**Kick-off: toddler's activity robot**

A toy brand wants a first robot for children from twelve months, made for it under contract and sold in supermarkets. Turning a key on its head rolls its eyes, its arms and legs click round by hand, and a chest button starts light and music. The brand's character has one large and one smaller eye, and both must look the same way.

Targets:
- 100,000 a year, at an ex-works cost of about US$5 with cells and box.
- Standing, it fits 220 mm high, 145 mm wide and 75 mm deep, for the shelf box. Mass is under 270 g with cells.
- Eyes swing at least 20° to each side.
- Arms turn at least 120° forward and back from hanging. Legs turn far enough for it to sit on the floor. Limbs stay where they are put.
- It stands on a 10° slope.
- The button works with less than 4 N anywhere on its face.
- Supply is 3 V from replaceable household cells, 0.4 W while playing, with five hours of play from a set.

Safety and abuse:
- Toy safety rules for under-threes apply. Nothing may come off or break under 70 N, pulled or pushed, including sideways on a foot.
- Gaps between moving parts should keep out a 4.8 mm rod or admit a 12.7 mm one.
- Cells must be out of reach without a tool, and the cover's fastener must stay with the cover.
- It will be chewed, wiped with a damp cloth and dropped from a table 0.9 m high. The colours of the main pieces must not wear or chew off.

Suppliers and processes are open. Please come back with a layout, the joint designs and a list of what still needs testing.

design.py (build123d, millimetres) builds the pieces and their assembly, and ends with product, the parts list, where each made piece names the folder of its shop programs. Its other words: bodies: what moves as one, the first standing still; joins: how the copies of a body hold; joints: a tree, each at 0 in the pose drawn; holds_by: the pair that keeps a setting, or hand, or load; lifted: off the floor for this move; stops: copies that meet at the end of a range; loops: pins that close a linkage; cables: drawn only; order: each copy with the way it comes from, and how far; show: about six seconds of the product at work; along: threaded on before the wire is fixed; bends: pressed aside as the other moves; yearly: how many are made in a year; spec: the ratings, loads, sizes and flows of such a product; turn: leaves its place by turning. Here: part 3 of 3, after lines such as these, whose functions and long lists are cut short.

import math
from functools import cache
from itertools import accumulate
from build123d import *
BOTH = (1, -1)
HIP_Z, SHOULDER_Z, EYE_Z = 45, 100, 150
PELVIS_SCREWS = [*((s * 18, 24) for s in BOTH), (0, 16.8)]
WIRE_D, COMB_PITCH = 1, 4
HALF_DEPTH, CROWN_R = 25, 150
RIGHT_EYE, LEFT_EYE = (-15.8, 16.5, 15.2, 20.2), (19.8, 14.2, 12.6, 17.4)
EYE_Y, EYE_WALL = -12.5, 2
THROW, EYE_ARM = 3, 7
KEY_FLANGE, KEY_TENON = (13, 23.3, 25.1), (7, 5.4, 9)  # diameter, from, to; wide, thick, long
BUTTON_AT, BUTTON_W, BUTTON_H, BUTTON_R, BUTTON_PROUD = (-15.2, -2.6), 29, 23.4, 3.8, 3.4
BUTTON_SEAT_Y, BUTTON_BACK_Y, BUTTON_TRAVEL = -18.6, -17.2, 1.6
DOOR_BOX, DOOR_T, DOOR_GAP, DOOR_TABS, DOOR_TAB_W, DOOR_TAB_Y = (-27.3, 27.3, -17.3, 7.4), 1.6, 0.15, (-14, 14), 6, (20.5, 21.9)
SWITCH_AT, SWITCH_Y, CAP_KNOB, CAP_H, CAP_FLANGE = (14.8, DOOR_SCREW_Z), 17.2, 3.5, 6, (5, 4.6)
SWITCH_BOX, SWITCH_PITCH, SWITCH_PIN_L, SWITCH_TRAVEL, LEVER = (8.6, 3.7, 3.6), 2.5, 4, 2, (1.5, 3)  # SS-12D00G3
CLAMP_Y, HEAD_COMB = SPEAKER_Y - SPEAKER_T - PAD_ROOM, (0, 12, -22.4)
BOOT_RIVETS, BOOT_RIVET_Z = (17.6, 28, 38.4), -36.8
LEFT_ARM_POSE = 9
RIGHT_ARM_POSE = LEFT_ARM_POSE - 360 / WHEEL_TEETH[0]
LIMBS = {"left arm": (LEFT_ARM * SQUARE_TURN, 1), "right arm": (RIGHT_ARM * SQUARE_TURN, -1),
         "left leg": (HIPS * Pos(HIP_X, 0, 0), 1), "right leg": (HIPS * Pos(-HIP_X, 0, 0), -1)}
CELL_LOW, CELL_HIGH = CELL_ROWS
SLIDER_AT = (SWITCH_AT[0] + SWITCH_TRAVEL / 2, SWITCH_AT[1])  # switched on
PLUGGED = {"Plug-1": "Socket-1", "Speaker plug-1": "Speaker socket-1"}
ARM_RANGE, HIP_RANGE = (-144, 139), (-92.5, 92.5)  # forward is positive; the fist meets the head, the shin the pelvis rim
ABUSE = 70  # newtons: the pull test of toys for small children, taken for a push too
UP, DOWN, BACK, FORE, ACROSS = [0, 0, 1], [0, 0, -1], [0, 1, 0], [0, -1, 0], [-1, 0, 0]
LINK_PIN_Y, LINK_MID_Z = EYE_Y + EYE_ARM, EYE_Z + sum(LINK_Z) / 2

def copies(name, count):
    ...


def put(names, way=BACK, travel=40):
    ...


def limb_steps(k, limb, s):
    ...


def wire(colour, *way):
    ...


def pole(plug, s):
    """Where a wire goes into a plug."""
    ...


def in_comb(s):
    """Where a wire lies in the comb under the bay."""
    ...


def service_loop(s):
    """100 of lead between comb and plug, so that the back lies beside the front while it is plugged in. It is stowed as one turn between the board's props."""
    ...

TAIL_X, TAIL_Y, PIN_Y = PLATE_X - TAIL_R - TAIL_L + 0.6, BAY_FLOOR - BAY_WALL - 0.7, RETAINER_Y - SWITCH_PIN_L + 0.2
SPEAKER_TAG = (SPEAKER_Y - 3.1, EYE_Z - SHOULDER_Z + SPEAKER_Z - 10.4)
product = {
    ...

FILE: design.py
    "joints": [
        *({"name": name, "type": "hinge", "on": "frame", "moves": limb, "at": list(LIMBS[limb][0].position), "axis": ACROSS,
           "range": [end + pose for end in ends], "holds_by": [f"Pawl-{k}", f"Click wheel-{k}"], "lifted": "leg" in limb}
          for k, (name, limb, ends, pose) in enumerate([
              ("left shoulder", "left arm", ARM_RANGE, LEFT_ARM_POSE), ("right shoulder", "right arm", ARM_RANGE, RIGHT_ARM_POSE),
              ("left hip", "left leg", HIP_RANGE, 0), ("right hip", "right leg", HIP_RANGE, 0)], 1)),
        {"name": "key", "type": "hinge", "on": "frame", "moves": "key", "at": [0, 0, EYE_Z + KEY_FLANGE[2]], "axis": UP, "holds_by": ["Pawl-5", "Crank-1"]},
        # Eyes and link have no range of their own: the crank swings them 25 degrees each way.
        *({"name": name, "type": "hinge", "on": "frame", "moves": name, "at": [x, EYE_Y, EYE_Z], "axis": UP}
          for name, x in (("right eye", RIGHT_EYE[0]), ("left eye", LEFT_EYE[0]))),
        {"name": "link", "type": "hinge", "on": "right eye", "moves": "link", "at": [RIGHT_EYE[0], LINK_PIN_Y, LINK_MID_Z], "axis": UP},
        {"name": "button", "type": "slide", "on": "frame", "moves": "button", "at": [BUTTON_AT[0], BUTTON_SEAT_Y, SHOULDER_Z + BUTTON_AT[1]], "axis": BACK,
         "range": [0, BUTTON_TRAVEL]},
        {"name": "switch", "type": "slide", "on": "frame", "moves": "switch", "at": [SLIDER_AT[0], SWITCH_Y, SHOULDER_Z + SLIDER_AT[1]], "axis": [1, 0, 0],
         "range": [-SWITCH_TRAVEL, 0], "holds_by": ["Switch slider-1", "Switch body-1"]},  # by the switch's own detent, which is not drawn
    ],
    "loops": [
        {"between": ["link", "left eye"], "at": [LEFT_EYE[0], LINK_PIN_Y, LINK_MID_Z], "axis": UP},
        {"between": ["link", "key"], "type": "slot", "at": [0, -THROW, LINK_MID_Z], "axis": UP, "along": BACK},
    ],
    "stops": [
        *({"joint": f"{hand} shoulder", "at": end + pose, "between": [f"{hand.capitalize()} arm inner-1", f"Head {half}-1"]}
          for hand, pose in (("left", LEFT_ARM_POSE), ("right", RIGHT_ARM_POSE)) for end, half in zip(ARM_RANGE, ("rear", "front"))),
        *({"joint": f"{hand} hip", "at": end, "between": [f"{hand.capitalize()} leg {half}-1", f"Pelvis {half}-1"]}
          for hand in ("left", "right") for end, half in zip(HIP_RANGE, ("rear", "front"))),
        {"joint": "button", "at": 0, "between": ["Button-1", "Torso front-1"]},
        {"joint": "button", "at": BUTTON_TRAVEL, "between": ["Button-1", "Board-1"]},
        *({"joint": "switch", "at": end, "between": ["Switch slider-1", "Switch body-1"]} for end in (-SWITCH_TRAVEL, 0)),
    ],
    "bends": [*([f"Pawl-{k}", f"Click wheel-{k}"] for k in range(1, 5)), ["Pawl-5", "Crank-1"], ["Contact dome-1", "Button-1"]],
    # One rail: 3 V from two AAA cells in series, 0.25 A at most while it plays, a few microamps asleep. There is no motor.
    # Plus terminal - slide switch (the stop) - power plug - resettable fuse - reverse diode - sound chip; the minus terminal returns to the same plug.
    # The chest button is the chip's only input; the chip lights the LED, and drives the speaker through a transistor and the speaker plug.
    "cables": [
        wire("red", ((TAIL_X + 1.5, TAIL_Y, CELL_LOW), (0.9, -0.4, 0.1)), ((27.2, 3.8, -6), (0.1, 0, 1)), ((24.6, 3.6, 4.6), (-0.55, 0, 0.83)),
             ((SWITCH_AT[0] + SWITCH_PITCH, PIN_Y, SWITCH_AT[1]), (0, 1, 0))),
        wire("red", ((SWITCH_AT[0], PIN_Y, SWITCH_AT[1]), (0, -1, 0)), ((SWITCH_AT[0], 4.4, 5), (0, -0.15, -1)), in_comb(1), *service_loop(1), pole("power", 1)),
        wire("black", ((TAIL_X, TAIL_Y, CELL_HIGH), (-0.9, -0.2, -0.3)), ((15, 4.2, -4), (-0.8, -0.2, -0.55)), in_comb(-1), *service_loop(-1), pole("power", -1)),
        *(wire("white", ((s * COMB_PITCH / 2, *SPEAKER_TAG), (0, -0.5, -0.87)), ((s * COMB_PITCH / 2, HEAD_COMB[1] + 1.4, EYE_Z - SHOULDER_Z + HEAD_COMB[2]), (0, -0.5, -0.87)),
               ((s * 1.5, 7.2, 23.6), (0, -0.65, -0.76)), ((s, 5, 16.4), (-0.2, -0.3, -0.93)),
               ((-9 + s, 1.6, 8.6 - s), (-0.9, -0.2, -0.35)), pole("speaker", s)) for s in BOTH),
    ],
    "order": [
        *(limb_steps(k, limb, s) for k, (limb, (_, s)) in enumerate(LIMBS.items(), 1)),
        {"group": "key", "steps": [{"put": ["Crank-1"]}, put("Key-1", UP, 15)]},
        {"group": "clamp", "steps": [{"put": ["Speaker clamp-1"]}, put("Speaker pad-1", BACK, 10)]},
        {"group": "head back", "steps": [{"put": ["Head rear-1"]}, put("Speaker-1", FORE), put("@clamp", FORE), put(copies("Clamp screw", 2), FORE)]},
        {"group": "head", "steps": [
            {"put": ["Head front-1"]}, put("Goggles-1", FORE, 15), put(copies("Goggle screw", 2)), put(["Right eye-1", "Left eye-1"]),
            {"put": ["Cross link-1"], "path": [[0, 0, -2.6], [0, 14, 0], [0, 20, 0]]}, put("Pawl-5"), put("@key"), put("Eye carrier-1"), put(copies("Carrier screw", 2)),
            put(copies("Ear", 2)), put("@head back"), put(copies("Head screw", 4))]},
        {"group": "hips", "steps": [
            {"put": ["Pelvis front-1"]}, put(["Pawl-3", "Pawl-4"]), put("@left leg", BACK, 50), put("@right leg", BACK, 50), put("Pelvis rear-1"), put(copies("Pelvis screw", len(PELVIS_SCREWS)))]},
        {"group": "dome", "steps": [{"put": ["Contact dome-1"]}, put("Carbon pill-1", BACK, 5)]},  # the pill lies in the mould first
        {"group": "board", "steps": [{"put": ["Board-1"]}, put(list(PLUGGED.values()), BACK, 10), put("@dome", FORE, 10)]},
        {"group": "bridge", "steps": [{"put": ["Bridge-1"]}, put("Cell spring-1", [1, 0, 0], 10)]},
        {"group": "minus terminal", "steps": [{"put": ["Terminal-2"]}, put("Cell spring-2", [-1, 0, 0], 10)]},
        {"group": "switch", "steps": [{"put": ["Switch body-1", "Switch slider-1"]}, put("Switch cap-1", BACK, 10)]},
        {"group": "back", "steps": [{"put": ["Torso rear-1"]}, put("Door nut-1", FORE), put("@switch", FORE), put("Retainer-1", FORE), put(copies("Retainer screw", 2), FORE),
                                    put("Terminal-1"), put("@minus terminal"), put("@bridge")]},
        # The wires are soldered to speaker, tails and switch, and pressed into the combs, before their shells close; they have no step
        {"put": ["Torso front-1"]}, put(["Button-1", "Lens-1"]), put("@board"), put(copies("Board screw", 2)), put(["Pawl-1", "Pawl-2"]),
        put("@left arm"), put("@right arm"), put("@head"), put("@hips", BACK, 50), put(list(PLUGGED)), put("@back"), put(copies("Torso screw", 4)),
        put(copies("Cell", 2)),
        {"put": ["Battery door-1"], "turn": {"at": [0, HALF_DEPTH - 2, SHOULDER_Z + DOOR_BOX[2]], "axis": ACROSS, "angle": 18}, "from": [0, 0.34, 0.94], "travel": 30},
        put("Door screw-1"),
    ],
    "show": [
        {"move": {"key": 360, "left shoulder": 90, "right shoulder": -36}, "seconds": 1.6},
        {"move": {"button": BUTTON_TRAVEL}, "seconds": 0.3},
        {"light": True, "seconds": 0.5},
        {"move": {"button": 0, "key": 720, "left shoulder": -36, "right shoulder": 108, "left hip": 90}, "seconds": 1.5},
        {"move": {"left hip": 0}, "seconds": 0.6},
        {"move": {"right hip": 54, "left shoulder": 126, "right shoulder": 36}, "seconds": 0.8},
        {"move": {"right hip": 0, "left shoulder": 0, "right shoulder": 0}, "seconds": 0.8},
    ],
    "spec": {"size": [127, None, 198], "grams": 221, "volts": 3, "watts": 0.4,
             "loads": [*({"on": copy, "newtons": ABUSE, "way": way} for copy, way in (
                 ("Key-1", UP), ("Key-1", DOWN), ("Ear-2", ACROSS), ("Goggles-1", FORE), ("Lens-1", BACK), ("Right arm outer-1", ACROSS), ("Left leg front-1", DOWN),
                 ("Right eye-1", BACK), ("Left eye-1", BACK), ("Switch cap-1", FORE), ("Door nut-1", FORE))),
                 {"on": "Right leg front-1", "newtons": ABUSE, "way": ACROSS, "at": [-BOOT_RIVETS[1], 0, 0]}]},
}
